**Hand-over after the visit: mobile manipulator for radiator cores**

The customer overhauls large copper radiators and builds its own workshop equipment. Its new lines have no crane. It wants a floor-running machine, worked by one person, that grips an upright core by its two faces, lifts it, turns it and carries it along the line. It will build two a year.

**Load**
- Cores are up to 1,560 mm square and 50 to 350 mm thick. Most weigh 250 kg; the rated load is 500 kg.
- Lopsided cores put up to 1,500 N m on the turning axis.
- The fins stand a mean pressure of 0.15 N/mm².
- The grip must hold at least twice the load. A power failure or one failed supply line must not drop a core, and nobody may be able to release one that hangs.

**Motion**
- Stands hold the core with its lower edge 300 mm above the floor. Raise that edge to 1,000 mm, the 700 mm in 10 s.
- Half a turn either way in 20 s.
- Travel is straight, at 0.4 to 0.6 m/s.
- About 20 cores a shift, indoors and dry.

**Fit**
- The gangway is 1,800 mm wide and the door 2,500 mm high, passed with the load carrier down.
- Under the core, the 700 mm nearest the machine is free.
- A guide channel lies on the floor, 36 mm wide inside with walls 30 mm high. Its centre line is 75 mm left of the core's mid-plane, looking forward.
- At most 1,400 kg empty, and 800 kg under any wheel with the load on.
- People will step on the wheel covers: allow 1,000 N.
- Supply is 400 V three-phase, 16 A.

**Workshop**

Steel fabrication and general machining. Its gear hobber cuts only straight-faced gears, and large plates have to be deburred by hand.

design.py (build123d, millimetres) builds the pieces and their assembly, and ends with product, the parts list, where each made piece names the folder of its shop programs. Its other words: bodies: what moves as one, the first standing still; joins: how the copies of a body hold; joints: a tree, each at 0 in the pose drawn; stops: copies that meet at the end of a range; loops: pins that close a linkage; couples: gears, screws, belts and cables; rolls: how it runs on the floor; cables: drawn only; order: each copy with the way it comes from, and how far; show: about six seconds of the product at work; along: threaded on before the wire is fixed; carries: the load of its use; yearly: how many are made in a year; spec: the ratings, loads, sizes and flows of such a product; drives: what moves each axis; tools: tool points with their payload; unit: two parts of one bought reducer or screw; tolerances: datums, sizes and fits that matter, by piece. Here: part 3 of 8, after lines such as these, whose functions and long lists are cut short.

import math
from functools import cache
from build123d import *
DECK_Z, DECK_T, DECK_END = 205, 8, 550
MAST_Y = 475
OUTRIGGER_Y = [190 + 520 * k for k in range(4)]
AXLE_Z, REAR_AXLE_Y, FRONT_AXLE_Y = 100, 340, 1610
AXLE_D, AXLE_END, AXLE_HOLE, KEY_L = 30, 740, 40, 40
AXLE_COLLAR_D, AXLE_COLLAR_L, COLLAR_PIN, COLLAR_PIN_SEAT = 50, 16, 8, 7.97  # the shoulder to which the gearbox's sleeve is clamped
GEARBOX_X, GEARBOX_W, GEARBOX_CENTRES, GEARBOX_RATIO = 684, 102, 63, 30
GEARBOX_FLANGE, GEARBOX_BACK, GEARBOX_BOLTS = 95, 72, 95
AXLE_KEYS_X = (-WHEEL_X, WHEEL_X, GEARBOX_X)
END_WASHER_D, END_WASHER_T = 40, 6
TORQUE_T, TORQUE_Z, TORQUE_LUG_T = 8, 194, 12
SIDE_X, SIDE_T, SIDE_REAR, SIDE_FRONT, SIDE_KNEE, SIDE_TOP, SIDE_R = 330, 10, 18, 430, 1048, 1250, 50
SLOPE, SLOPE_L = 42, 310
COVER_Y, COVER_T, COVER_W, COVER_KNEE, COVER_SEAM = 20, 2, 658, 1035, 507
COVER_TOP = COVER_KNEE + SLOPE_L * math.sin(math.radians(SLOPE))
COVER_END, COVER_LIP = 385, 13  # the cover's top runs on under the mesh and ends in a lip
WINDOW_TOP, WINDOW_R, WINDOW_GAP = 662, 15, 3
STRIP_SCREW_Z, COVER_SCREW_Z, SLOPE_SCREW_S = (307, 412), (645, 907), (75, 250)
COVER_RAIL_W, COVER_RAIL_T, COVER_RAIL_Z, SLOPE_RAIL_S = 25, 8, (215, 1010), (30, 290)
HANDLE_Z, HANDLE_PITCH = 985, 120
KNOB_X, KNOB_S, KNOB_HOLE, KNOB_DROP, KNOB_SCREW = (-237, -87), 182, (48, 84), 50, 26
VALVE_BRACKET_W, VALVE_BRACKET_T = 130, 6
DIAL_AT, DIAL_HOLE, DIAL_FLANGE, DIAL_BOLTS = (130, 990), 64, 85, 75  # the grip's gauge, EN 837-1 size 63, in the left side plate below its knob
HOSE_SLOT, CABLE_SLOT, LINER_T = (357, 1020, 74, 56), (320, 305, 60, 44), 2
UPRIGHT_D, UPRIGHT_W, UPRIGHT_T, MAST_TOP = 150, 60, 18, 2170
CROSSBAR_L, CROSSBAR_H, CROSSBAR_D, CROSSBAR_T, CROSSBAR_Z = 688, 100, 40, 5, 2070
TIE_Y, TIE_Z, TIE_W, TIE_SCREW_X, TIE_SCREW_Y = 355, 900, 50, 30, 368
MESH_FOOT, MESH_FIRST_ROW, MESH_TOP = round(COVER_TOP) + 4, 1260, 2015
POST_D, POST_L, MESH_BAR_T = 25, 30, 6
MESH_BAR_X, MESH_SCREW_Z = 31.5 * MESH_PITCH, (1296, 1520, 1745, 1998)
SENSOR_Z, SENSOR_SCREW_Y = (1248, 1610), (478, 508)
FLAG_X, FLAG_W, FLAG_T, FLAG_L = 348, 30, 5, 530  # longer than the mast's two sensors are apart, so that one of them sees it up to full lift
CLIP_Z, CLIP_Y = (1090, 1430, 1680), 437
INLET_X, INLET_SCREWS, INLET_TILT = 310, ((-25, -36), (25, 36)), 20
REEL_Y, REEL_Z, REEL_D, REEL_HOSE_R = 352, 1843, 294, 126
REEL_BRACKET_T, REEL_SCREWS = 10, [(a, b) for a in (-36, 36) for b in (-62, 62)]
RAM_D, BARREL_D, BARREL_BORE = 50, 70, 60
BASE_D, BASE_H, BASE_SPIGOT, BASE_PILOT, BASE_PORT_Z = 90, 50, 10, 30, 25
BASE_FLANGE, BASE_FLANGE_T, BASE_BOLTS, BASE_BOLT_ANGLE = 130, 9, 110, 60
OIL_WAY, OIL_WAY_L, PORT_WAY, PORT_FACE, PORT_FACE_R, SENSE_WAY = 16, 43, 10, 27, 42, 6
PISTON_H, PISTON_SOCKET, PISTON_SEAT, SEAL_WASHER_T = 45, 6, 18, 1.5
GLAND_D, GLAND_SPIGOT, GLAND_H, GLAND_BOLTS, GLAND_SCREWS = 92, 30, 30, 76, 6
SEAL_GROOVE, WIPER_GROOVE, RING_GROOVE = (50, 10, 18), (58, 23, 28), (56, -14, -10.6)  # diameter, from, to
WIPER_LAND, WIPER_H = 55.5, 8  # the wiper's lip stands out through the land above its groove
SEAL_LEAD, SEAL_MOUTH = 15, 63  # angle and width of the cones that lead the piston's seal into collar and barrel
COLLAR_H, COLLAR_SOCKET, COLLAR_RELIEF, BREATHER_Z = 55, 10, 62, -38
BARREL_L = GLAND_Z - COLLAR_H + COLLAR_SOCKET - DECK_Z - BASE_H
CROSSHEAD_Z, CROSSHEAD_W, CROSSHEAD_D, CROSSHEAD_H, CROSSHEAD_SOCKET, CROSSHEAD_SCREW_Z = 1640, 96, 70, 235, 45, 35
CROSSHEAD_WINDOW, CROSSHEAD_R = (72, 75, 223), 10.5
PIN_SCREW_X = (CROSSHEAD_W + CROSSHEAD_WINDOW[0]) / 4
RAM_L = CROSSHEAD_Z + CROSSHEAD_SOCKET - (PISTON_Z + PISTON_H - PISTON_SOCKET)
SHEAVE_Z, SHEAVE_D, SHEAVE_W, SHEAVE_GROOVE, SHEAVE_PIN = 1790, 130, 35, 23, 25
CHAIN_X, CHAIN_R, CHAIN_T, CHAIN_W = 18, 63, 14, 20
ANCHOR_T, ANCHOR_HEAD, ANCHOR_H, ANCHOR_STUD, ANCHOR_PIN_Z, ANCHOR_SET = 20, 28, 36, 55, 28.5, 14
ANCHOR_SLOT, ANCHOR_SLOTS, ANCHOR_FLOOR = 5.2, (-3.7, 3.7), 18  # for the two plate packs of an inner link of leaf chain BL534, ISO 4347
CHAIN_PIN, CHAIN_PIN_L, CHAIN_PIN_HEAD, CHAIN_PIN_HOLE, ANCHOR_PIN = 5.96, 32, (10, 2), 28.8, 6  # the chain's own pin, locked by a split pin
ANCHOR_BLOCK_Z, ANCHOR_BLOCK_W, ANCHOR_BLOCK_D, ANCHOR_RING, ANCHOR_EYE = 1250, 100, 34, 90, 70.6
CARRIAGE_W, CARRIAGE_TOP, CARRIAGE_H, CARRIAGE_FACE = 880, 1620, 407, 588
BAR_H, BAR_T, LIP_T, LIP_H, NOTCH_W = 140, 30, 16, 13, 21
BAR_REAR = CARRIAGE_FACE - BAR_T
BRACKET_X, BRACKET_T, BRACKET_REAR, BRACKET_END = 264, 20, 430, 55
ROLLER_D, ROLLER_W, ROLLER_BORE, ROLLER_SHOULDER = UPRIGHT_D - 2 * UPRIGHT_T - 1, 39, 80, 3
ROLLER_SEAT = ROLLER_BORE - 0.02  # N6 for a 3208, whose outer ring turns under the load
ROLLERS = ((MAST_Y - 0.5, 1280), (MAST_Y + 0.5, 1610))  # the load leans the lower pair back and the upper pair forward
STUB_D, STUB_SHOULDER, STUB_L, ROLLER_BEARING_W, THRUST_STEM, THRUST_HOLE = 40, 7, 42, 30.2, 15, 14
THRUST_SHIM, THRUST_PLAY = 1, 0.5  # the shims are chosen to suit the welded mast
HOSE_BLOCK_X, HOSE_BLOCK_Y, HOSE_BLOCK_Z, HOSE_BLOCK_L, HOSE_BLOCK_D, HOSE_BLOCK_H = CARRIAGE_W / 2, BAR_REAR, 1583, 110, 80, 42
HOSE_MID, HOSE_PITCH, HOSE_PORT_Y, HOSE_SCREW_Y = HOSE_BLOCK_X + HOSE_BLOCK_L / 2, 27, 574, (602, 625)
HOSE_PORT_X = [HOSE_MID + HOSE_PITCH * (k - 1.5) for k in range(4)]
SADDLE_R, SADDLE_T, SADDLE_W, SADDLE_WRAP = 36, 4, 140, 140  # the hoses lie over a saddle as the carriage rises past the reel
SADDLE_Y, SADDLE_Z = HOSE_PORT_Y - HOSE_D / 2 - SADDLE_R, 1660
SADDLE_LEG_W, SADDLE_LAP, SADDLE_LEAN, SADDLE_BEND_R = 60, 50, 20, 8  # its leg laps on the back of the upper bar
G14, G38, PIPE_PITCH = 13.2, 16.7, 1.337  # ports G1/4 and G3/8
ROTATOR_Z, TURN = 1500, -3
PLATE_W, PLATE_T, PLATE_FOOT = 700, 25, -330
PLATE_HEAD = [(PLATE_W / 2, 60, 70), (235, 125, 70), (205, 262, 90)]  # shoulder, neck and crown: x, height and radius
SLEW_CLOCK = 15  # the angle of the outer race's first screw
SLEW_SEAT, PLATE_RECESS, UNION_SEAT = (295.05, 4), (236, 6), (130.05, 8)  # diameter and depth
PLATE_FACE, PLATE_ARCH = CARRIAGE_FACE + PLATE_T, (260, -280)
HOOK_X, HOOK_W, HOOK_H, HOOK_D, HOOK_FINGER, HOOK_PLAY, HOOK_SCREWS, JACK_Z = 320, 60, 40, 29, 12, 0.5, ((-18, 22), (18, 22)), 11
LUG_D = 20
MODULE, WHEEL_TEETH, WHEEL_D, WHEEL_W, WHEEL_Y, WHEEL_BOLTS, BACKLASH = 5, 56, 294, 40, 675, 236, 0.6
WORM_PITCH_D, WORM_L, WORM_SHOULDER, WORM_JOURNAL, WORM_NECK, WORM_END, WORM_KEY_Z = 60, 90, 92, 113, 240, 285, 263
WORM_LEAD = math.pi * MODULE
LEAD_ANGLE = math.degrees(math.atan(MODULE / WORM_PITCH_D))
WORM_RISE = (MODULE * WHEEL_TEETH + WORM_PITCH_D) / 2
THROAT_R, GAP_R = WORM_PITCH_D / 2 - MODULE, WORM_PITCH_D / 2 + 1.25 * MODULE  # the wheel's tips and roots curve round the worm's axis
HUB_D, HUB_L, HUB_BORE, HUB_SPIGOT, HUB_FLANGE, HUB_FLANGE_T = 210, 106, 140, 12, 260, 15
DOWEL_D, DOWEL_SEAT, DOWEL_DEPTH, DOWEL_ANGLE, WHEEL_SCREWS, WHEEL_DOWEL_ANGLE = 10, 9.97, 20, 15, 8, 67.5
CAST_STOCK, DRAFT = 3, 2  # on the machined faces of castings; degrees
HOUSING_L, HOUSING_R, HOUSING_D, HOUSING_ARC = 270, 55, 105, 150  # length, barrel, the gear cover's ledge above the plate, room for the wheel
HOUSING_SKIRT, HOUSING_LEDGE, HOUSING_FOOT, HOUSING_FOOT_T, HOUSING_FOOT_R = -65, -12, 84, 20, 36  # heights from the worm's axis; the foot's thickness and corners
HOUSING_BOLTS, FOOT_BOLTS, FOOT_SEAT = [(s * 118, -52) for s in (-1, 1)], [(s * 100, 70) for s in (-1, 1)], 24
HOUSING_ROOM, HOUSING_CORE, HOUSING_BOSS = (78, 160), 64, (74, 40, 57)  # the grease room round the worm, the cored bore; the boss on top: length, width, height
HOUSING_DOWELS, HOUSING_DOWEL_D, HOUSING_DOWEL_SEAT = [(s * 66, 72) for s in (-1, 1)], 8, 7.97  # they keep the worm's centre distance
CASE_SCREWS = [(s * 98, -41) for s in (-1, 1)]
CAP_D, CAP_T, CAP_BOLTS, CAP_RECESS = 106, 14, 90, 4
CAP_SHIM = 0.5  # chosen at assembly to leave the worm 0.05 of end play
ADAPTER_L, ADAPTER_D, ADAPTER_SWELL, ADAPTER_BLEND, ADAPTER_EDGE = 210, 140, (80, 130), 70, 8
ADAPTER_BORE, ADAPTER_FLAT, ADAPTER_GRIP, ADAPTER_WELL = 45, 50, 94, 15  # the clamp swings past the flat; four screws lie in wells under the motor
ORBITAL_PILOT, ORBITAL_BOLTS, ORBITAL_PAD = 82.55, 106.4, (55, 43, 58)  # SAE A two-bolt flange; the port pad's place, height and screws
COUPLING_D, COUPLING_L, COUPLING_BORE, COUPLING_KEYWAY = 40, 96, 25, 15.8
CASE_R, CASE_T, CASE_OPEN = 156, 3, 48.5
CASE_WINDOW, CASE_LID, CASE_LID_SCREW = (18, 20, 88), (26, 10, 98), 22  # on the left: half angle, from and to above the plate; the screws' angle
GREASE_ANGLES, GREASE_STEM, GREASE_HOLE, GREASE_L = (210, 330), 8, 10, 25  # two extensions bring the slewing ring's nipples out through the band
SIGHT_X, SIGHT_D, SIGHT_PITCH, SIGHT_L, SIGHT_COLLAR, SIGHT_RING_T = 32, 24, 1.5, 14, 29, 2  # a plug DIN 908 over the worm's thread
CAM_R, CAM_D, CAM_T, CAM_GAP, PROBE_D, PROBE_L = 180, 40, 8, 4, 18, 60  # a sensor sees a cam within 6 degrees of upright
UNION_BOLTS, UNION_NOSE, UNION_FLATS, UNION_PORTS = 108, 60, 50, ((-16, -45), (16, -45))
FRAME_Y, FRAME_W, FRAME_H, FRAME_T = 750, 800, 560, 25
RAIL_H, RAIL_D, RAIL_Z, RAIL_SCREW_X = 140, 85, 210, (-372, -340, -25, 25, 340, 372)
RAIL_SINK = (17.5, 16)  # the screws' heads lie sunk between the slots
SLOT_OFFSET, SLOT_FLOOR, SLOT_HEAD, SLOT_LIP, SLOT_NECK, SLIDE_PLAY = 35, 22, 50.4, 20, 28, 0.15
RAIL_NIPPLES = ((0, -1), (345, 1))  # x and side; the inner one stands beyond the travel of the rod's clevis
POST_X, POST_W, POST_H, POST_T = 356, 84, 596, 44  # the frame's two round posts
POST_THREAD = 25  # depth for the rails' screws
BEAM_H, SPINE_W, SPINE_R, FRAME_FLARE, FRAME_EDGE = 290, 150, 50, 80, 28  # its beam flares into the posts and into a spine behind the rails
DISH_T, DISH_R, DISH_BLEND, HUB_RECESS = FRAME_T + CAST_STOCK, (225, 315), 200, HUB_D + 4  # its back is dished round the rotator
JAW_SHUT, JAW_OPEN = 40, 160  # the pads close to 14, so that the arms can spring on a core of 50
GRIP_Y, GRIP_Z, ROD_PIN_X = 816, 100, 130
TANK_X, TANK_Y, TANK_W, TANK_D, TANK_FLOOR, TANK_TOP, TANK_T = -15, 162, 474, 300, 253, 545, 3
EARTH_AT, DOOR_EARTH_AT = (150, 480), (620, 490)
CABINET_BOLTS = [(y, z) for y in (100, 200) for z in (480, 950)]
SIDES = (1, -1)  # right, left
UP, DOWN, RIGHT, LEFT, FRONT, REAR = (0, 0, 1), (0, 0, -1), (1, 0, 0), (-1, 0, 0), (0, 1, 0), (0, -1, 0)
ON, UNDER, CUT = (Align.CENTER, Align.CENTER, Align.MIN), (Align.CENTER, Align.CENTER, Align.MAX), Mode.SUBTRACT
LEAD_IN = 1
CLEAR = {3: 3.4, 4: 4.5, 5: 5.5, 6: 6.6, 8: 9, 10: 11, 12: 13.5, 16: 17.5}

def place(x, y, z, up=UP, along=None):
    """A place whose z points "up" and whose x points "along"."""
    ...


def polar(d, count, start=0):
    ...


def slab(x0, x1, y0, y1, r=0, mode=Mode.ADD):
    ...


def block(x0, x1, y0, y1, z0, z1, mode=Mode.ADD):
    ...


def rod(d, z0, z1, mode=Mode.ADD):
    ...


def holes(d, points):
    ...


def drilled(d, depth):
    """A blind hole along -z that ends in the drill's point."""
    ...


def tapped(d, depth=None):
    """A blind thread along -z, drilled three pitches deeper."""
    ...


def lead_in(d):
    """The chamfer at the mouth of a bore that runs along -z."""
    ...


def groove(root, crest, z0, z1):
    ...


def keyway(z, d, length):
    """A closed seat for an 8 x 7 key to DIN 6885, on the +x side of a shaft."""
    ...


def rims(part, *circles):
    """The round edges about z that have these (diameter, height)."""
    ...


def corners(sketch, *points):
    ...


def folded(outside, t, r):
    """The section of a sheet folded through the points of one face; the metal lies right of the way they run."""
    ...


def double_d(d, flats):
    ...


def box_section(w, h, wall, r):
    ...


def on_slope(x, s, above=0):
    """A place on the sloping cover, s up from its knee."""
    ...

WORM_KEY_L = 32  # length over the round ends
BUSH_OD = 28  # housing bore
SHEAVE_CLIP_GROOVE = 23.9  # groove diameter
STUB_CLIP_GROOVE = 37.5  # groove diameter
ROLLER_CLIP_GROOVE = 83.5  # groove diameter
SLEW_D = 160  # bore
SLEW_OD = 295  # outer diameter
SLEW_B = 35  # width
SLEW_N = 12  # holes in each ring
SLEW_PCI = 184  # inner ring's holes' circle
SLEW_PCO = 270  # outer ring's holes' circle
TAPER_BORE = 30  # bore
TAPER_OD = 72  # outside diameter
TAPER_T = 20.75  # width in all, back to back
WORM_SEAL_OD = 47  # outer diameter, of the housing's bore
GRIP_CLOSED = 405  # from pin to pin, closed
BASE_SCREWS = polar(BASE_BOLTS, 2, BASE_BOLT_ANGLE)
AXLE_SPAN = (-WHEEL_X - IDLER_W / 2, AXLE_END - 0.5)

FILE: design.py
AXLE_COLLAR_X = 2 * GEARBOX_X - AXLE_END - AXLE_COLLAR_L / 2


def make_drive_axle():
    with BuildPart() as axle:
        rod(AXLE_D, *AXLE_SPAN)
        for x in AXLE_KEYS_X:
            keyway(x, AXLE_D, KEY_L)
        with Locations((0, 0, AXLE_SPAN[1]), place(0, 0, AXLE_SPAN[0], DOWN)):
            tapped(10)
        with Locations(place(0, 0, AXLE_COLLAR_X, FRONT)):
            Cylinder(COLLAR_PIN_SEAT / 2, AXLE_COLLAR_D, mode=CUT)
    return axle.part


def make_axle_collar():
    with BuildPart() as collar:
        Cylinder(AXLE_COLLAR_D / 2, AXLE_COLLAR_L)
        rod(AXLE_D + 0.05, -AXLE_COLLAR_L, AXLE_COLLAR_L, CUT)  # a sliding fit on bright bar
        chamfer(collar.edges().filter_by(GeomType.CIRCLE), 0.5)
        with Locations(place(0, 0, 0, FRONT)):
            Cylinder(COLLAR_PIN / 2, 2 * AXLE_COLLAR_D, mode=CUT)
    return collar.part


def make_end_washer():
    with BuildPart() as washer:
        with BuildSketch():
            Circle(END_WASHER_D / 2)
            holes(CLEAR[10], [(0, 0)])
        extrude(amount=END_WASHER_T)
    return washer.part


def make_torque_arm():
    eye = Vector(OUTRIGGER_Y[0] - REAR_AXLE_Y, TORQUE_Z - AXLE_Z)
    with BuildPart() as arm:
        with BuildSketch():
            Circle(60)
            with Locations(Pos(eye / 2) * Rot(0, 0, math.degrees(math.atan2(eye.Y, eye.X)))):
                SlotCenterToCenter(eye.length, 34)
            holes(64, [(0, 0)])
            holes(CLEAR[8], polar(GEARBOX_BOLTS, 4, 45))
            holes(CLEAR[10], [eye])
        extrude(amount=TORQUE_T)
    return arm.part


# ---------------------------------------------------------------- body and mast


def side_plate_outline():
    knee, brow = (SIDE_REAR, SIDE_KNEE), (SIDE_REAR + (SIDE_TOP - SIDE_KNEE) / math.tan(math.radians(SLOPE)), SIDE_TOP)
    with BuildSketch() as face:
        Polygon((SIDE_REAR, DECK_Z), (SIDE_FRONT, DECK_Z), (SIDE_FRONT, SIDE_TOP), brow, knee, align=None)
        fillet(corners(face, knee, brow), SIDE_R)
    return face.sketch


def make_left_side_plate():
    with BuildPart() as plate:
        with BuildSketch():
            add(side_plate_outline())
            with Locations(DIAL_AT):
                holes(DIAL_HOLE, [(0, 0)])
                holes(3, polar(DIAL_BOLTS, 3, 90))  # M3
        extrude(amount=SIDE_T)
    return plate.part


def make_right_side_plate():
    with BuildPart() as plate:
        with BuildSketch():
            add(side_plate_outline())
            for y, z, length, width in (HOSE_SLOT, CABLE_SLOT):
                with Locations((y, z)):
                    SlotOverall(length, width, mode=CUT)
            holes(8, CABINET_BOLTS)  # M8
            holes(6, [EARTH_AT])  # M6
        extrude(amount=SIDE_T)
    return plate.part


def cover_rail(ends, screws):
    with BuildPart() as rail:
        block(-COVER_RAIL_W / 2, COVER_RAIL_W / 2, *ends, -COVER_RAIL_T, 0)
        with Locations(*[(0, s) for s in screws]):
            rod(6, -COVER_RAIL_T, 0, CUT)  # M6
    return rail.part


COVER_RAIL_X = SIDE_X - COVER_RAIL_W / 2


def make_cover_rail():
    return cover_rail(COVER_RAIL_Z, STRIP_SCREW_Z + COVER_SCREW_Z)


def make_slope_rail():
    return cover_rail(SLOPE_RAIL_S, SLOPE_SCREW_S)


def make_valve_bracket():
    with BuildPart() as bracket:
        with BuildSketch():
            Rectangle(2 * SIDE_X, VALVE_BRACKET_W)
            holes(5, [(x + s * KNOB_SCREW, 10) for x in KNOB_X for s in (-1, 1)])  # M5
        extrude(amount=VALVE_BRACKET_T)
    return bracket.part


WINDOW_X = (TANK_X - TANK_W / 2 - WINDOW_GAP, TANK_X + TANK_W / 2 + WINDOW_GAP)


def make_rear_cover():
    """Back, slope and top in one; it draws off rearward from under the mesh."""
    brow = on_slope(0, SLOPE_L).position.Y
    with BuildPart() as cover:
        with BuildSketch(Plane.YZ):
            add(folded([(COVER_Y, COVER_SEAM + 1), (COVER_Y, COVER_KNEE), (brow, COVER_TOP), (COVER_END, COVER_TOP), (COVER_END, COVER_TOP - COVER_LIP)], COVER_T, COVER_T))
        extrude(amount=COVER_W / 2, both=True)
        with BuildSketch(Plane.XZ.offset(-COVER_Y)):
            slab(*WINDOW_X, DECK_Z, WINDOW_TOP, WINDOW_R)
            with Locations(*[(s * COVER_RAIL_X, z) for s in (-1, 1) for z in COVER_SCREW_Z], *[(s * HANDLE_PITCH / 2, HANDLE_Z) for s in (-1, 1)]):
                Circle(CLEAR[6] / 2)
        extrude(amount=-COVER_T, mode=CUT)
        with BuildSketch(Plane(on_slope(0, 0))):
            with Locations(*[(x, KNOB_S) for x in KNOB_X]):
                SlotOverall(KNOB_HOLE[1], KNOB_HOLE[0], rotation=90)
            with Locations(*[(side * COVER_RAIL_X, s) for side in (-1, 1) for s in SLOPE_SCREW_S]):
                Circle(CLEAR[6] / 2)
        extrude(amount=-COVER_T, mode=CUT)
    return cover.part


def cover_strip(side):
    with BuildPart() as strip:
        with BuildSketch():
            slab(side * COVER_W / 2, WINDOW_X[side > 0], DECK_Z + 2, COVER_SEAM - 1, 2)
            holes(CLEAR[6], [(side * COVER_RAIL_X, z) for z in STRIP_SCREW_Z])
        extrude(amount=COVER_T)
    return strip.part


def make_left_cover_strip():
    return cover_strip(-1)


def make_right_cover_strip():
    return cover_strip(1)


def make_left_upright():
    with BuildPart() as upright:
        with BuildSketch():
            slab(-UPRIGHT_D / 2, UPRIGHT_D / 2, 0, UPRIGHT_W)
            slab(UPRIGHT_T - UPRIGHT_D / 2, UPRIGHT_D / 2 - UPRIGHT_T, UPRIGHT_T, UPRIGHT_W, mode=CUT)
        extrude(amount=MAST_TOP - DECK_Z)
    return upright.part


UPRIGHT_SCREWS = [(y, z) for y in SENSOR_SCREW_Y for z in SENSOR_Z] + [(CLIP_Y, z) for z in CLIP_Z]


def make_right_upright():
    with BuildPart() as upright:
        add(make_left_upright())
        with Locations(*[place(y - MAST_Y, 0, z - DECK_Z, REAR) for y, z in UPRIGHT_SCREWS]):
            rod(5, -UPRIGHT_T, 0, CUT)  # M5
    return upright.part


def make_crossbar():
    with BuildPart() as bar:
        extrude(box_section(CROSSBAR_D, CROSSBAR_H, CROSSBAR_T, 2 * CROSSBAR_T), amount=CROSSBAR_L)
        with Locations(*[place(-CROSSBAR_D / 2, b, CROSSBAR_L / 2 + INLET_X + a, LEFT) for a, b in INLET_SCREWS]):
            rod(5, -CROSSBAR_T, 0, CUT)  # M5
    return bar.part


def make_crossbar_cap():
    with BuildPart() as cap:
        with BuildSketch():
            RectangleRounded(CROSSBAR_D, CROSSBAR_H, 2 * CROSSBAR_T)
        extrude(amount=CROSSBAR_T)
    return cap.part


def make_mast_tie():
    with BuildPart() as tie:
        Box(2 * SIDE_X, TIE_W, TIE_W, align=UNDER)
        with Locations(*[(s * TIE_SCREW_X, TIE_SCREW_Y - TIE_Y) for s in SIDES]):
            tapped(12)
    return tie.part


def make_reel_bracket():
    with BuildPart() as bracket:
        with BuildSketch():
            slab(-55, MAST_Y + 40 - REEL_Y, -80, 80, 15)
            holes(CLEAR[8], REEL_SCREWS)
        extrude(amount=REEL_BRACKET_T)
    return bracket.part


def post(length):
    with BuildPart() as stud:
        rod(POST_D, 0, length)
        with Locations((0, 0, length)):
            tapped(6)
    return stud.part


def make_mesh_post():
    return post(POST_L - MESH_BAR_T)


def make_panel_post():
    return post(POST_L)


def make_mesh_bar():
    """The mesh is welded to two of these, which keep it taut under a hand."""
    with BuildPart() as bar:
        block(-POST_D / 2, POST_D / 2, MESH_FOOT, MESH_TOP, 0, MESH_BAR_T)
        with Locations(*[(0, z) for z in MESH_SCREW_Z]):
            rod(CLEAR[6], 0, MESH_BAR_T, CUT)
    return bar.part


# ---------------------------------------------------------------- lift cylinder and crosshead

FEED_PORT, SENSE_PORT = place(0, -PORT_FACE_R, BASE_PORT_Z, REAR), place(PORT_FACE_R, 0, BASE_PORT_Z, RIGHT)  # G3/8 and G1/4


def make_cylinder_base():
    top = BASE_H + BASE_SPIGOT
    with BuildPart() as base:
        rod(BASE_D, 0, BASE_H)
        rod(BASE_FLANGE, 0, BASE_FLANGE_T)
        rod(BARREL_BORE - 0.2, BASE_H, top)
        rod(BASE_PILOT, 1 - DECK_T, 0)
        chamfer(rims(base, (BARREL_BORE - 0.2, top), (BASE_PILOT, 1 - DECK_T), (BASE_FLANGE, 0)), 1)
        with Locations(*BASE_SCREWS):
            rod(CLEAR[8], 0, BASE_FLANGE_T, CUT)
        with Locations((0, 0, top)):
            drilled(OIL_WAY, OIL_WAY_L)
        for port, size, bore in ((FEED_PORT, G38, PORT_WAY), (SENSE_PORT, G14, SENSE_WAY)):
            with Locations(port):
                rod(PORT_FACE, 0, BASE_D, CUT)  # spot face
                tapped(size)
                rod(bore, -PORT_FACE_R, 0, CUT)
    return base.part


def seal_lead(mouth):
    """The length of a cone from this diameter down to the cylinder's bore."""
    return (mouth - BARREL_BORE) / 2 / math.tan(math.radians(SEAL_LEAD))


def seal_cone(mouth):
    """It narrows along -z."""
    Cone(BARREL_BORE / 2, mouth / 2, seal_lead(mouth), align=UNDER, mode=CUT)


def make_barrel():
    with BuildPart() as barrel:
        rod(BARREL_D, 0, BARREL_L)
        rod(BARREL_BORE, 0, BARREL_L, CUT)
        with Locations((0, 0, BARREL_L)):
            seal_cone(SEAL_MOUTH)
    return barrel.part


def make_barrel_collar():
    with BuildPart() as collar:
        rod(GLAND_D, -COLLAR_H, 0)
        rod(BARREL_BORE, -COLLAR_H, 0, CUT)
        rod(COLLAR_RELIEF, -COLLAR_H, -GLAND_SPIGOT, CUT)  # the seal passes the breather's hole and the joint without touching
        seal_cone(SEAL_MOUTH)
        with Locations(place(0, 0, -GLAND_SPIGOT, DOWN)):
            seal_cone(COLLAR_RELIEF)
        rod(BARREL_D + 0.3, -COLLAR_H, COLLAR_SOCKET - COLLAR_H, CUT)
        chamfer(rims(collar, (GLAND_D, 0), (BARREL_D + 0.3, -COLLAR_H)), 1)
        with Locations(*polar(GLAND_BOLTS, GLAND_SCREWS)):
            tapped(8)
        with Locations(place(0, 0, BREATHER_Z, REAR)):
            rod(6, 0, GLAND_D, CUT)  # M6, vents the room above the piston
    return collar.part


def make_anchor_plate():
    """It takes the chains' pull to the mast tie. Its eye only steadies the barrel, whose honed length is free of welds."""
    with BuildPart() as plate:
        with BuildSketch():
            slab(-ANCHOR_RING / 2, ANCHOR_RING / 2, TIE_Y - TIE_W / 2 - MAST_Y, 0)
            Circle(ANCHOR_RING / 2)
            holes(ANCHOR_EYE, [(0, 0)])
            holes(CLEAR[12], [(s * CHAIN_X, -CHAIN_R) for s in SIDES] + [(s * TIE_SCREW_X, TIE_SCREW_Y - MAST_Y) for s in SIDES])
        extrude(amount=ANCHOR_T)
    return plate.part


def make_gland():
    spigot, bore = BARREL_BORE - 0.05, RAM_D + 0.1
    with BuildPart() as gland:
        rod(GLAND_D, 0, GLAND_H)
        rod(spigot, -GLAND_SPIGOT, 0)
        rod(bore, -GLAND_SPIGOT, GLAND_H, CUT)
        chamfer(rims(gland, (spigot, -GLAND_SPIGOT), (bore, -GLAND_SPIGOT), (GLAND_D, GLAND_H)), 1)
        rod(*WIPER_GROOVE, CUT)
        rod(WIPER_LAND, WIPER_GROOVE[2], GLAND_H, CUT)
        groove(RING_GROOVE[0], spigot, *RING_GROOVE[1:])
        with Locations(*polar(GLAND_BOLTS, GLAND_SCREWS)):
            rod(CLEAR[8], 0, GLAND_H, CUT)
    return gland.part


def make_ram():
    with BuildPart() as ram:
        rod(RAM_D, 0, RAM_L)
        chamfer(rims(ram, (RAM_D, 0)), 1)
        chamfer(rims(ram, (RAM_D, RAM_L)), 2)  # leads the wiper on
        with Locations(place(0, 0, 0, DOWN)):
            tapped(16)
    return ram.part


def make_piston():
    d = BARREL_BORE - 0.3
    with BuildPart() as piston:
        rod(d, 0, PISTON_H)
        rod(CLEAR[16], 0, PISTON_H, CUT)
        rod(26, 0, PISTON_SEAT, CUT)
        rod(RAM_D + 0.05, PISTON_H - PISTON_SOCKET, PISTON_H, CUT)
        chamfer(rims(piston, (d, 0), (d, PISTON_H), (RAM_D + 0.05, PISTON_H)), 0.5)
        groove(SEAL_GROOVE[0], d, *SEAL_GROOVE[1:])
    return piston.part


RAM_SOCKET = RAM_D + 0.1


def make_crosshead():
    width, sill, lintel = CROSSHEAD_WINDOW
    with BuildPart() as head:
        Box(CROSSHEAD_W, CROSSHEAD_D, CROSSHEAD_H, align=ON)
        with BuildSketch(Plane.XZ):
            slab(-width / 2, width / 2, sill, lintel, CROSSHEAD_R)
        extrude(amount=CROSSHEAD_D, both=True, mode=CUT)
        with Locations(place(0, 0, 0, DOWN)):
            rod(RAM_SOCKET, -CROSSHEAD_SOCKET, 0, CUT)
            lead_in(RAM_SOCKET)
        with Locations(place(CROSSHEAD_W / 2, 0, SHEAVE_Z - CROSSHEAD_Z, RIGHT)):
            rod(SHEAVE_PIN, -CROSSHEAD_W, 0, CUT)
            lead_in(SHEAVE_PIN)
        with Locations(place(0, 0, CROSSHEAD_SCREW_Z, REAR)):
            rod(10, 0, CROSSHEAD_D, CUT)  # M10 set screw
        with Locations(place(PIN_SCREW_X, 0, SHEAVE_Z - CROSSHEAD_Z, REAR)):
            rod(6, 0, CROSSHEAD_D, CUT)  # M6 set screw, which keeps the pin from turning
    return head.part


SHEAVE_ROOT = 2 * CHAIN_R - CHAIN_T


def make_sheave():
    with BuildPart() as sheave:
        Cylinder(SHEAVE_D / 2, SHEAVE_W)
        rod(BUSH_OD, -SHEAVE_W, SHEAVE_W, CUT)
        chamfer(sheave.edges().filter_by(GeomType.CIRCLE), 1)
        groove(SHEAVE_ROOT, SHEAVE_D, -SHEAVE_GROOVE / 2, SHEAVE_GROOVE / 2)
    return sheave.part


SHEAVE_PIN_GROOVES = [(s * (CROSSHEAD_W / 2 + 0.2), s * (CROSSHEAD_W / 2 + 1.5)) for s in (-1, 1)]  # DIN 471


def make_sheave_pin():
    d = SHEAVE_PIN - 0.04
    with BuildPart() as pin:
        Cylinder(d / 2, CROSSHEAD_W + 11)
        chamfer(pin.edges().filter_by(GeomType.CIRCLE), 1)
        for span in SHEAVE_PIN_GROOVES:
            groove(SHEAVE_CLIP_GROOVE, d, *span)
    return pin.part


def make_chain_anchor():
    with BuildPart() as anchor:
        rod(ANCHOR_HEAD, 0, ANCHOR_H)
        rod(12, -ANCHOR_STUD, 0)  # M12
        chamfer(rims(anchor, (12, -ANCHOR_STUD), (ANCHOR_HEAD, ANCHOR_H)), 1.2)
        for x in ANCHOR_SLOTS:
            block(x - ANCHOR_SLOT / 2, x + ANCHOR_SLOT / 2, -ANCHOR_HEAD, ANCHOR_HEAD, ANCHOR_FLOOR, ANCHOR_H, CUT)
        with Locations(place(0, 0, ANCHOR_PIN_Z, RIGHT)):
            Cylinder(ANCHOR_PIN / 2, ANCHOR_HEAD + 1, mode=CUT)
    return anchor.part


# ---------------------------------------------------------------- carriage


def make_carriage_bar():
    with BuildPart() as bar:
        block(-CARRIAGE_W / 2, CARRIAGE_W / 2, -BAR_H, 0, 0, BAR_T)
        block(-CARRIAGE_W, CARRIAGE_W, -LIP_H, 0, LIP_T, BAR_T, CUT)  # leaves the lip for class 2 hooks
        block(-NOTCH_W / 2, NOTCH_W / 2, -LIP_H, 0, 0, BAR_T, CUT)  # centre notch
    return bar.part

def make_roller_bracket():
    foot, top = ROLLERS[0][1] - BRACKET_END, ROLLERS[1][1] + BRACKET_END
    with BuildPart() as bracket:
        with BuildSketch() as face:
            slab(BRACKET_REAR, BAR_REAR, foot, top)
            fillet(face.vertices().group_by(Axis.X)[0], 40)
            holes(STUB_D + 0.2, ROLLERS)
        extrude(amount=BRACKET_T)
    return bracket.part


STUB_GROOVE = (STUB_SHOULDER + ROLLER_BEARING_W, STUB_SHOULDER + ROLLER_BEARING_W + 1.85)  # DIN 471
ROLLER_GROOVE = (ROLLER_BEARING_W, ROLLER_BEARING_W + 2.65)  # DIN 472


def make_roller_stub():
    with BuildPart() as stub:
        rod(STUB_D, -BRACKET_T, 0)
        rod(STUB_D + 10, 0, STUB_SHOULDER)
        rod(STUB_D + 0.01, STUB_SHOULDER, STUB_L)  # k5, for a 3208
        chamfer(rims(stub, (STUB_D, -BRACKET_T), (STUB_D, STUB_L)), 1)
        groove(STUB_CLIP_GROOVE, STUB_D, *STUB_GROOVE)
        with Locations((0, 0, STUB_L)):
            drilled(THRUST_STEM, THRUST_HOLE)
    return stub.part


def make_mast_roller():
    with BuildPart() as roller:
        rod(ROLLER_D, -ROLLER_SHOULDER, ROLLER_W - ROLLER_SHOULDER)
        rod(ROLLER_BORE - 8, -ROLLER_SHOULDER, 0, CUT)
        rod(ROLLER_SEAT, 0, ROLLER_W, CUT)
        chamfer(rims(roller, (ROLLER_D, -ROLLER_SHOULDER), (ROLLER_D, ROLLER_W - ROLLER_SHOULDER)), 2)
        chamfer(rims(roller, (ROLLER_SEAT, ROLLER_W - ROLLER_SHOULDER)), 1)
        rod(ROLLER_CLIP_GROOVE, *ROLLER_GROOVE, CUT)
    return roller.part


def make_thrust_pad():
    top = SIDE_X - UPRIGHT_T - BRACKET_X - STUB_L - THRUST_SHIM - THRUST_PLAY
    with BuildPart() as pad:
        rod(30, 0, top)
        rod(THRUST_STEM + 0.03, -10, 0)
        chamfer(rims(pad, (30, top), (THRUST_STEM, -10)), 1)
    return pad.part


def make_anchor_block():
    with BuildPart() as anchor:
        with BuildSketch():
            slab(-ANCHOR_BLOCK_W / 2, ANCHOR_BLOCK_W / 2, -ANCHOR_BLOCK_D, 0)
            holes(CLEAR[12], [(s * CHAIN_X, MAST_Y + CHAIN_R - BAR_REAR) for s in (-1, 1)])
        extrude(amount=ANCHOR_T)
    return anchor.part


def make_flag_strip():
    with BuildPart() as flag:
        Box(FLAG_W, FLAG_T, FLAG_L, align=UNDER)
    return flag.part


def make_hose_bracket():
    with BuildPart() as bracket:
        with BuildSketch():
            slab(CARRIAGE_FACE, HOSE_BLOCK_Y + HOSE_BLOCK_D, -HOSE_BLOCK_H / 2, HOSE_BLOCK_H / 2)
            holes(8, [(y, 0) for y in HOSE_SCREW_Y])  # M8
        extrude(amount=10)
    return bracket.part


def make_hose_block():
    with BuildPart() as junction:
        block(HOSE_BLOCK_X, HOSE_BLOCK_X + HOSE_BLOCK_L, HOSE_BLOCK_Y, HOSE_BLOCK_Y + HOSE_BLOCK_D, -HOSE_BLOCK_H / 2, HOSE_BLOCK_H / 2)
        with Locations(*[(x, HOSE_PORT_Y) for x in HOSE_PORT_X]):
            Cylinder(G14 / 2, HOSE_BLOCK_H, mode=CUT)  # G1/4 right through
        with Locations(*[place(HOSE_BLOCK_X, y, 0, RIGHT) for y in HOSE_SCREW_Y]):
            rod(CLEAR[8], 0, HOSE_BLOCK_L, CUT)
    return junction.part


SADDLE_START = polar(2 * SADDLE_R, 1, -SADDLE_LEAN)[0]
SADDLE_BACK, SADDLE_FOOT = BAR_REAR - SADDLE_Y, CARRIAGE_TOP - LIP_H - SADDLE_LAP - SADDLE_Z
SADDLE_KNEE = (SADDLE_BACK, SADDLE_START[1] - (SADDLE_START[0] - SADDLE_BACK) / math.tan(math.radians(SADDLE_LEAN)))


def make_hose_saddle():
    """It curls about z, with x forward and y up; the carriage bar ends at z = 0."""
    with BuildPart() as saddle:
        with BuildSketch(Plane.XY.offset(-SADDLE_LEG_W)):
            add(folded([SADDLE_START, SADDLE_KNEE, (SADDLE_BACK, SADDLE_FOOT)], SADDLE_T, SADDLE_BEND_R))
        extrude(amount=SADDLE_LEG_W + HOSE_BLOCK_L)
        block(0, SADDLE_R, SADDLE_FOOT, SADDLE_FOOT + SADDLE_LAP, 0, HOSE_BLOCK_L, CUT)  # clears the hose block
        add(rolled(SADDLE_R - SADDLE_T, SADDLE_R, (SADDLE_WRAP - SADDLE_LEAN) / 2, (SADDLE_WRAP + SADDLE_LEAN) / 2, HOSE_BLOCK_L - SADDLE_W, HOSE_BLOCK_L))
    return saddle.part


# ---------------------------------------------------------------- rotator

LOWER_HOOK_Z = CARRIAGE_TOP - CARRIAGE_H - HOOK_PLAY
LUG_Z = CARRIAGE_TOP - LIP_H + LUG_D / 2 + 1
HOOK_BOLTS = [(s * HOOK_X + a, LOWER_HOOK_Z - b - ROTATOR_Z) for s in (-1, 1) for a, b in HOOK_SCREWS]
HOUSING_HOLES = HOUSING_BOLTS + FOOT_BOLTS
HUB_Y, UNION_Y, CASE_FACE = PLATE_FACE - SLEW_SEAT[1] + SLEW_B, PLATE_FACE - UNION_SEAT[1], PLATE_FACE + HOUSING_D + CASE_T


def make_rotator_plate():
    with BuildPart() as plate:
        with BuildSketch() as face:
            half = [(PLATE_W / 2, PLATE_FOOT, 8), *PLATE_HEAD]
            Polygon(*[(s * x, y) for s in SIDES for x, y, _ in half[::s]], align=None)
            for x, y, r in half:
                fillet(corners(face, (x, y), (-x, y)), r)
            slab(-PLATE_ARCH[0], PLATE_ARCH[0], 2 * PLATE_FOOT, PLATE_ARCH[1], 30, CUT)  # clears the centre member
            with Locations((0, UNION_PORTS[0][1])):
                SlotOverall(60, 26, mode=CUT)  # way for the union's hoses
            holes(10, polar(SLEW_PCO, SLEW_N, SLEW_CLOCK))  # M10
            holes(12, [(a, WORM_RISE + b) for a, b in HOUSING_HOLES])  # M12
            holes(HOUSING_DOWEL_D, [(a, WORM_RISE + b) for a, b in HOUSING_DOWELS])
            holes(6, polar(UNION_BOLTS, 4, 45))  # M6
            holes(CLEAR[12], HOOK_BOLTS)
        extrude(amount=PLATE_T)
        for d, depth in (SLEW_SEAT, PLATE_RECESS, UNION_SEAT):  # they centre the slewing ring, clear its inner race, and centre the union
            rod(d, PLATE_T - depth, PLATE_T, CUT)
    return plate.part


def make_upper_hook():
    with BuildPart() as hook:
        block(-HOOK_W / 2, HOOK_W / 2, -HOOK_FINGER, HOOK_H, 0, HOOK_D)
        block(-HOOK_W, HOOK_W, -HOOK_FINGER, 0, 0, LIP_T + HOOK_PLAY, CUT)
    return hook.part


def make_lower_hook():
    with BuildPart() as hook:
        add(make_upper_hook())
        with Locations(*HOOK_SCREWS):
            rod(12, 0, HOOK_D, CUT)  # M12
        with Locations(place(0, 0, JACK_Z, FRONT)):
            rod(10, 0, HOOK_H, CUT)  # M10 jack screw
    return hook.part


def make_centre_lug():
    with BuildPart() as lug:
        rod(LUG_D, 0, LIP_T)
    return lug.part


HUB_SEAT = WHEEL_Y + WHEEL_W / 2 - HUB_Y
WHEEL_DOWELS = polar(WHEEL_BOLTS, 2, WHEEL_DOWEL_ANGLE)  # they carry the torque
DOWEL_SLOT = (DOWEL_D + 1, DOWEL_D + 0.1, 1)  # radial, so that the hub's seat alone centres the wheel


def make_hub():
    spigot, seat = SLEW_D - 0.03, HUB_D - 0.15
    with BuildPart() as hub:
        rod(spigot, -HUB_SPIGOT, 0)
        rod(seat, 0, HUB_L)
        rod(HUB_FLANGE, HUB_SEAT, HUB_SEAT + HUB_FLANGE_T)
        rod(HUB_BORE, -HUB_SPIGOT, HUB_L, CUT)
        chamfer(rims(hub, (spigot, -HUB_SPIGOT), (seat, 0), (seat, HUB_L)), 1)
        with Locations(*polar(SLEW_PCI, SLEW_N)):
            rod(CLEAR[10], 0, HUB_L, CUT)
        with Locations(*polar(WHEEL_BOLTS, WHEEL_SCREWS)):
            rod(CLEAR[8], HUB_SEAT, HUB_SEAT + HUB_FLANGE_T, CUT)
        with BuildSketch(Plane.XY.offset(HUB_SEAT)):
            with PolarLocations(WHEEL_BOLTS / 2, 2, WHEEL_DOWEL_ANGLE):
                RectangleRounded(*DOWEL_SLOT)
        extrude(amount=HUB_FLANGE_T, mode=CUT)
        with Locations(*[(*p, HUB_L) for p in polar(SLEW_PCI, 2, DOWEL_ANGLE)]):
            drilled(DOWEL_SEAT, DOWEL_DEPTH)
    return hub.part


def throat_rise(z):
    """How much further out the teeth lie at z from the wheel's middle plane."""
    return GAP_R - math.sqrt(GAP_R**2 - z**2)


def flank_angle(side, r, z):
    """Where a flank of the first gap lies at radius r, in radians: involute in each plane, and right-handed at the worm's lead angle."""
    pitch, pressure = MODULE * WHEEL_TEETH / 2, math.radians(20)
    involute = lambda r: math.tan(a := math.acos(pitch * math.cos(pressure) / r)) - a
    middle = (WORM_LEAD / 2 + z * math.tan(math.radians(LEAD_ANGLE))) / pitch
    width = (WORM_LEAD + BACKLASH) / 2 - 2 * throat_rise(z) * math.tan(pressure)
    return middle + side * (width / (2 * pitch) + involute(r) - involute(pitch))


def tooth_gap():
    """A tooth stands on +x in the middle plane."""
    corner = 0.24 * MODULE
    with BuildPart() as gap:
        for z in ((WHEEL_W / 2 + 1) * k / 4 for k in range(-4, 5)):
            root = WORM_RISE - GAP_R + throat_rise(z)
            top = root + 2.5 * MODULE
            at = lambda s, r, less=0: Vector(r, 0).rotate(Axis.Z, math.degrees(flank_angle(s, r, z) - s * less / r))
            with BuildSketch(Plane.XY.offset(z)):
                with BuildLine():
                    for s in SIDES:
                        ThreePointArc(at(s, root + corner), at(s, root + 1.2 * MODULE), at(s, top))
                        ThreePointArc(at(s, root + corner), at(s, root + 0.3 * corner, 0.3 * corner), at(s, root, corner))
                    Line(at(1, top), at(-1, top))
                    Line(at(1, root, corner), at(-1, root, corner))
                make_face()
        loft()
    return gap.part


def make_worm_wheel():
    """A gear maker's rim, throated so that its teeth wrap the worm and bear across their width."""
    gap = tooth_gap()
    with BuildPart() as wheel:
        Cylinder(WHEEL_D / 2, WHEEL_W)
        rod(HUB_D, -WHEEL_W, WHEEL_W, CUT)
        chamfer(rims(wheel, (HUB_D, WHEEL_W / 2)), LEAD_IN)
        Torus(WORM_RISE, THROAT_R, mode=CUT)
        with PolarLocations(0, WHEEL_TEETH):
            add(gap, mode=CUT)
        with Locations(*[(*p, WHEEL_W / 2) for p in polar(WHEEL_BOLTS, WHEEL_SCREWS)]):
            tapped(8)
        with Locations(*[(*p, WHEEL_W / 2) for p in WHEEL_DOWELS]):
            drilled(DOWEL_SEAT, DOWEL_DEPTH)
    return wheel.part


WORM_D, WORM_ROOT = WORM_PITCH_D + 2 * MODULE, WORM_PITCH_D - 2.5 * MODULE
WORM_GAP = (WORM_LEAD + BACKLASH) / 2 - 2.5 * MODULE * math.tan(math.radians(20))  # width of the groove's floor


WORM_SEAT, WORM_LAND = TAPER_BORE + 0.02, TAPER_BORE - 0.05  # m5 for the bearings; the seal runs on the land


def worm_blank():
    with BuildPart() as blank:
        rod(WORM_D, -WORM_L / 2, WORM_L / 2)
        rod(40, -WORM_SHOULDER, WORM_SHOULDER)
        rod(WORM_SEAT, -WORM_JOURNAL, WORM_JOURNAL)
        rod(WORM_LAND, 0, WORM_NECK)
        rod(COUPLING_BORE - 0.02, 0, WORM_END)
        chamfer(rims(blank, (WORM_SEAT, -WORM_JOURNAL), (WORM_LAND, WORM_NECK), (COUPLING_BORE, WORM_END)), 1)
    return blank.part


def make_worm():
    """One right-handed start; the groove lies on +x at z = 0."""
    top, flare = WORM_D / 2 + 0.5, (WORM_D / 2 + 0.5 - WORM_ROOT / 2) * math.tan(math.radians(20))
    with BuildPart() as turn:
        with BuildSketch(Plane.XZ):
            Polygon((WORM_ROOT / 2, -WORM_GAP / 2), (top, -WORM_GAP / 2 - flare), (top, WORM_GAP / 2 + flare), (WORM_ROOT / 2, WORM_GAP / 2), align=None)
        sweep(path=Edge.make_helix(WORM_LEAD, WORM_LEAD, WORM_PITCH_D / 2), is_frenet=True)
    with BuildPart() as worm:
        add(worm_blank())
        for k in range(-4, 4):
            add(Pos(0, 0, k * WORM_LEAD) * turn.part, mode=CUT)
        keyway(WORM_KEY_Z, COUPLING_BORE, WORM_KEY_L)
    return worm.part


WORM_Z = WHEEL_Y - PLATE_FACE
CAP_SPIGOT = HOUSING_L / 2 - WORM_SHOULDER - TAPER_T
HOUSING_TOP = place(0, HOUSING_BOSS[2], WORM_Z, FRONT)


def housing_casting():
    """A barrel round the worm, with a skirt toward the wheel and a foot on the plate; the mould parts on y = 0."""
    rise, back, top, half = math.tan(math.radians(DRAFT)), -CAST_STOCK, HOUSING_D + CAST_STOCK, HOUSING_L / 2 + CAST_STOCK
    toe, heel, (length, width, height) = HOUSING_FOOT_T + 2, HOUSING_FOOT * rise, HOUSING_BOSS
    with BuildPart() as casting:
        with BuildSketch(Plane.YZ) as section:
            Polygon((0, back - heel), (HOUSING_FOOT, back), (HOUSING_FOOT, toe), (0, toe + heel), (0, top + heel), (HOUSING_SKIRT, top), (HOUSING_SKIRT, back), align=None)
            with Locations((0, WORM_Z)):
                Circle(HOUSING_R)
            fillet(section.vertices().filter_by(lambda v: 0 < v.X < HOUSING_R), 6)
            fillet(corners(section, (HOUSING_FOOT, toe), (HOUSING_SKIRT, top)), 6)
        extrude(amount=HOUSING_L, both=True)
        with BuildSketch() as plan:
            side = [(half, HOUSING_SKIRT), (half + heel, 0), (half, HOUSING_FOOT)]
            Polygon(*[(s * x, y) for s in SIDES for x, y in side[::s]], align=None)
            fillet(plan.vertices().group_by(Axis.Y)[-1], HOUSING_FOOT_R)
        extrude(amount=2 * HOUSING_D, both=True, mode=Mode.INTERSECT)
        with BuildSketch(Plane(place(SIGHT_X / 2, height + CAST_STOCK, WORM_Z, REAR))):
            SlotOverall(length, width)
        extrude(amount=HOUSING_R / 3, taper=-DRAFT)
        fillet(casting.edges().filter_by(lambda e: HOUSING_R - 6 < e.center().Y < height and abs(e.center().X - SIGHT_X / 2) < length and e.length < length), 2)
    return casting.part


def housing_core(reach):
    with BuildPart() as core:
        rod(HOUSING_ROOM[0], -HOUSING_ROOM[1] / 2, HOUSING_ROOM[1] / 2)
        fillet(core.edges().filter_by(GeomType.CIRCLE), 5)
        rod(HOUSING_CORE, -reach, reach)
    return core.part.moved(place(0, 0, WORM_Z, RIGHT))


def make_worm_housing():
    x, far = HOUSING_L / 2, 2 * HOUSING_D
    with BuildPart() as housing:
        add(housing_casting())
        add(housing_core(x), mode=CUT)
        block(-x, x, -far, far, 0, far, Mode.INTERSECT)  # foot and ends are faced
        block(-x, x, -far, HOUSING_LEDGE, HOUSING_D, far, CUT)
        block(-x, x, HOUSING_BOSS[2], far, WORM_Z - HOUSING_BOSS[1] / 2 - 2, far, CUT)
        with Locations((0, -WORM_RISE)):
            rod(2 * HOUSING_ARC, 0, HOUSING_D, CUT)  # clears the wheel and the slewing ring
        with Locations(*HOUSING_HOLES):
            rod(CLEAR[12], 0, HOUSING_D, CUT)
        with Locations(*FOOT_BOLTS):
            rod(FOOT_SEAT, HOUSING_FOOT_T, HOUSING_D, CUT)
        with Locations(*HOUSING_DOWELS):
            rod(HOUSING_DOWEL_SEAT, 0, HOUSING_D, CUT)
        with Locations(*[(*p, HOUSING_D) for p in CASE_SCREWS]):
            tapped(8)
        with Locations(place(x, 0, WORM_Z, RIGHT), place(-x, 0, WORM_Z, LEFT)):
            rod(TAPER_OD, -x, 0, CUT)
            lead_in(TAPER_OD)
            with Locations(*polar(CAP_BOLTS, 4, 45)):
                tapped(8)
        with Locations(HOUSING_TOP):
            rod(6, -HOUSING_BOSS[2], 0, CUT)  # M6 grease nipple
            with Locations((SIGHT_X, 0)):
                rod(SIGHT_D, -HOUSING_BOSS[2], 0, CUT)  # M24 x 1.5
    return housing.part


def bearing_cover(reach):
    """Flange and spigot that set a taper roller bearing's cup, which slides in its seat."""
    spigot = TAPER_OD - 0.04
    with BuildPart() as cover:
        rod(CAP_D, 0, CAP_T)
        rod(spigot, -reach, 0)
        chamfer(rims(cover, (spigot, -reach)), 1)
        rod(TAPER_OD - 10, -reach, CAP_RECESS - reach, CUT)
    return cover.part


def make_end_cap():
    with BuildPart() as cap:
        add(bearing_cover(CAP_SPIGOT + CAP_SHIM))
        chamfer(rims(cap, (CAP_D, CAP_T)), 1)
        with Locations(*polar(CAP_BOLTS, 4, 45)):
            rod(CLEAR[8], 0, CAP_T, CUT)
    return cap.part


def make_cap_shim():
    with BuildPart() as shim:
        with BuildSketch():
            Circle(CAP_D / 2)
            holes(TAPER_OD + 0.5, [(0, 0)])
            holes(CLEAR[8], polar(CAP_BOLTS, 4, 45))
        extrude(amount=CAP_SHIM)
    return shim.part


SEAL_SEAT = 12 - CAP_SPIGOT


def adapter_blank():
    """A bell that swells from the housing's barrel to the motor's flange."""
    waist, belly, lip = (CAP_D / 2, ADAPTER_SWELL[0]), (ADAPTER_D / 2, ADAPTER_SWELL[1]), (ADAPTER_D / 2, ADAPTER_L)
    with BuildPart() as blank:
        add(bearing_cover(CAP_SPIGOT))
        with BuildSketch(Plane.XZ) as half:
            Polygon((0, CAP_T), (CAP_D / 2, CAP_T), waist, belly, lip, (0, ADAPTER_L), align=None)
            fillet(corners(half, waist, belly), ADAPTER_BLEND)
            fillet(corners(half, lip), ADAPTER_EDGE)
        revolve(axis=Axis.Z)
        rod(ADAPTER_BORE, -CAP_SPIGOT, ADAPTER_L, CUT)
        rod(WORM_SEAL_OD, -CAP_SPIGOT, SEAL_SEAT, CUT)
        rod(ORBITAL_PILOT + 0.05, ADAPTER_L - 7, ADAPTER_L, CUT)
        chamfer(rims(blank, (ORBITAL_PILOT + 0.05, ADAPTER_L), (WORM_SEAL_OD, CAP_RECESS - CAP_SPIGOT)), 0.5)
    return blank.part


def make_motor_adapter():
    with BuildPart() as adapter:
        add(adapter_blank())
        block(ADAPTER_FLAT, ADAPTER_D, -ADAPTER_D, ADAPTER_D, 0, ADAPTER_L, CUT)
        with Locations(*polar(CAP_BOLTS, 4, 45)):
            rod(CLEAR[8], 0, ADAPTER_L, CUT)
            rod(ADAPTER_WELL, ADAPTER_GRIP, ADAPTER_L, CUT)
        with Locations(*[(*p, ADAPTER_L) for p in polar(ORBITAL_BOLTS, 2, 90)]):
            tapped(12)
    return adapter.part


def make_coupling():
    with BuildPart() as sleeve:
        rod(COUPLING_D, 0, COUPLING_L)
        rod(COUPLING_BORE, 0, COUPLING_L, CUT)
        chamfer(sleeve.edges().filter_by(GeomType.CIRCLE), 0.5)
        block(0, COUPLING_KEYWAY, -4, 4, 0, COUPLING_L, CUT)  # keyway to DIN 6885
    return sleeve.part


def radial(angle, r, z):
    """A place that points away from the z axis."""
    return Rot(0, 0, angle) * place(r, 0, z, RIGHT)


def rolled(inside, outside, middle, half_angle, z0, z1):
    """A part of a tube about z."""
    with BuildPart() as shell:
        with BuildSketch(Plane.XZ.rotated((0, 0, middle - half_angle))):
            slab(inside, outside, z0, z1)
        revolve(axis=Axis.Z, revolution_arc=2 * half_angle)
    return shell.part


CASE_LID_SCREWS = [radial(s * CASE_LID_SCREW, CASE_R, sum(CASE_LID[1:]) / 2) for s in SIDES]
GREASE_HOLES = [radial(angle, CASE_R, SLEW_B / 2 - SLEW_SEAT[1]) for angle in GREASE_ANGLES]
SLEW_PORTS = [radial(angle - SLEW_CLOCK, SLEW_OD / 2, SLEW_B / 2) for angle in GREASE_ANGLES]


def make_gear_band():
    """The slewing ring's seal and every tooth of the wheel pass its window."""
    with BuildPart() as band:
        add(rolled(CASE_R - CASE_T, CASE_R, 270, 180 - CASE_OPEN, 0, HOUSING_D))
        add(rolled(CASE_R - 2 * CASE_T, CASE_R + CASE_T, 0, *CASE_WINDOW), mode=CUT)
        with Locations(*CASE_LID_SCREWS):
            rod(5, -2 * CASE_T, CASE_T, CUT)  # M5
        with Locations(*GREASE_HOLES):
            rod(GREASE_HOLE, -2 * CASE_T, CASE_T, CUT)
    return band.part


def make_inspection_lid():
    with BuildPart() as lid:
        add(rolled(CASE_R, CASE_R + CASE_T, 0, *CASE_LID))
        with Locations(*CASE_LID_SCREWS):
            rod(CLEAR[5], -CASE_T, 2 * CASE_T, CUT)
    return lid.part


def make_gear_cover():
    """It stays on in service: ring and gear are greased from outside, and seen through the band's window."""
    with BuildPart() as cover:
        with BuildSketch():
            Circle(CASE_R)
            slab(1 - HOUSING_L / 2, HOUSING_L / 2 - 1, 0, WORM_RISE + HOUSING_LEDGE - 1, 12)
            slab(-CAM_R - CAM_D / 2, 0, -CAM_D / 2, CAM_D / 2, 8)  # ear for the upright sensor
            holes(PROBE_D + 0.5, [(-CAM_R, 0)])
            holes(HUB_D + 4, [(0, 0)])
            holes(20, [(a, WORM_RISE + b) for a, b in HOUSING_BOLTS])  # they pass the housing screws' heads
            holes(CLEAR[8], [(a, WORM_RISE + b) for a, b in CASE_SCREWS])
        extrude(amount=CASE_T)
    return cover.part


# ---------------------------------------------------------------- clamp

BASE_PIN_X = ROD_PIN_X - JAW_SHUT - GRIP_CLOSED
SLOT_DEPTH = RAIL_D - SLOT_LIP
END_SCREWS = [(SLOT_FLOOR / 2, s * SLOT_OFFSET) for s in (-1, 1)]


def frame_casting():
    """The front lies flat on the mould's parting; the rounded back rises along z."""
    post, spine, beam, rim = POST_X - POST_W / 2, SPINE_W / 2, BEAM_H / 2, [(DISH_R[0], DISH_T), (DISH_R[1], POST_T)]
    with BuildPart() as casting:
        with BuildSketch(Plane.XY.offset(-CAST_STOCK)) as plan:
            Rectangle(2 * POST_X, BEAM_H)
            RectangleRounded(SPINE_W, FRAME_H, SPINE_R)
            with Locations((-POST_X, 0), (POST_X, 0)):
                SlotOverall(POST_H, POST_W, rotation=90)
            fillet(corners(plan, *[(a * x, b * beam) for x in (post, spine) for a in SIDES for b in SIDES]), FRAME_FLARE)
        extrude(amount=POST_T + 2 * CAST_STOCK, taper=DRAFT)
        with BuildSketch(Plane.XZ) as dish:
            Polygon((0, DISH_T), *rim, (FRAME_W, POST_T), (FRAME_W, 2 * POST_T), (0, 2 * POST_T), align=None)
            fillet(corners(dish, *rim), DISH_BLEND)
        revolve(axis=Axis.Z, mode=CUT)
        flanks = casting.faces().filter_by(lambda f: 0 < f.normal_at().Z < 0.1)
        fillet(flanks.edges().filter_by(lambda e: e.bounding_box().min.Z > FRAME_T), FRAME_EDGE)
    return casting.part


RAIL_SCREWS = [(x, s * RAIL_Z) for s in SIDES for x in RAIL_SCREW_X]


def make_clamp_plate():
    with BuildPart() as plate:
        add(frame_casting())
        split(bisect_by=Plane.XY)  # the front is faced
        rod(HUB_RECESS, FRAME_T, POST_T, CUT)
        with BuildSketch():
            add(double_d(UNION_NOSE + 0.6, UNION_FLATS + 0.4))  # drives the union's rotor
            with Locations(*polar(SLEW_PCI, SLEW_N)):
                Circle(CLEAR[10] / 2)
            with Locations(*polar(SLEW_PCI, 2, -DOWEL_ANGLE)):
                Circle(DOWEL_D / 2)
            with Locations(*[p for p in RAIL_SCREWS if abs(p[0]) < SPINE_W]):
                Circle(10 / 2)  # M10
        extrude(amount=POST_T, mode=CUT)
        with Locations(*[place(*p, 0, DOWN) for p in RAIL_SCREWS if abs(p[0]) > SPINE_W]):
            tapped(10, POST_THREAD)
    return plate.part


def make_upright_cam():
    with BuildPart() as cam:
        rod(CAM_D, 0, CAM_T)
    return cam.part


def make_guide_rail():
    with BuildPart() as rail:
        Box(FRAME_W, RAIL_H, RAIL_D, align=ON)
        with Locations((0, -SLOT_OFFSET), (0, SLOT_OFFSET)):  # T-slots
            block(-FRAME_W, FRAME_W, -SLOT_HEAD / 2, SLOT_HEAD / 2, SLOT_FLOOR, SLOT_DEPTH, CUT)
            block(-FRAME_W, FRAME_W, -SLOT_NECK / 2, SLOT_NECK / 2, SLOT_FLOOR, RAIL_D, CUT)
        with Locations(*[(x, 0, RAIL_D) for x in RAIL_SCREW_X]):
            CounterBoreHole(CLEAR[10] / 2, RAIL_SINK[0] / 2, RAIL_SINK[1])
        with Locations(*[place(s * FRAME_W / 2, y, z, (s, 0, 0)) for s in (-1, 1) for z, y in END_SCREWS]):
            tapped(8)
        with Locations(*[place(x, s * RAIL_H / 2, (SLOT_FLOOR + SLOT_DEPTH) / 2, (0, s, 0)) for x, s in RAIL_NIPPLES]):
            rod(6, -RAIL_H / 2 + SLOT_OFFSET, 0, CUT)  # M6 grease nipples
    return rail.part
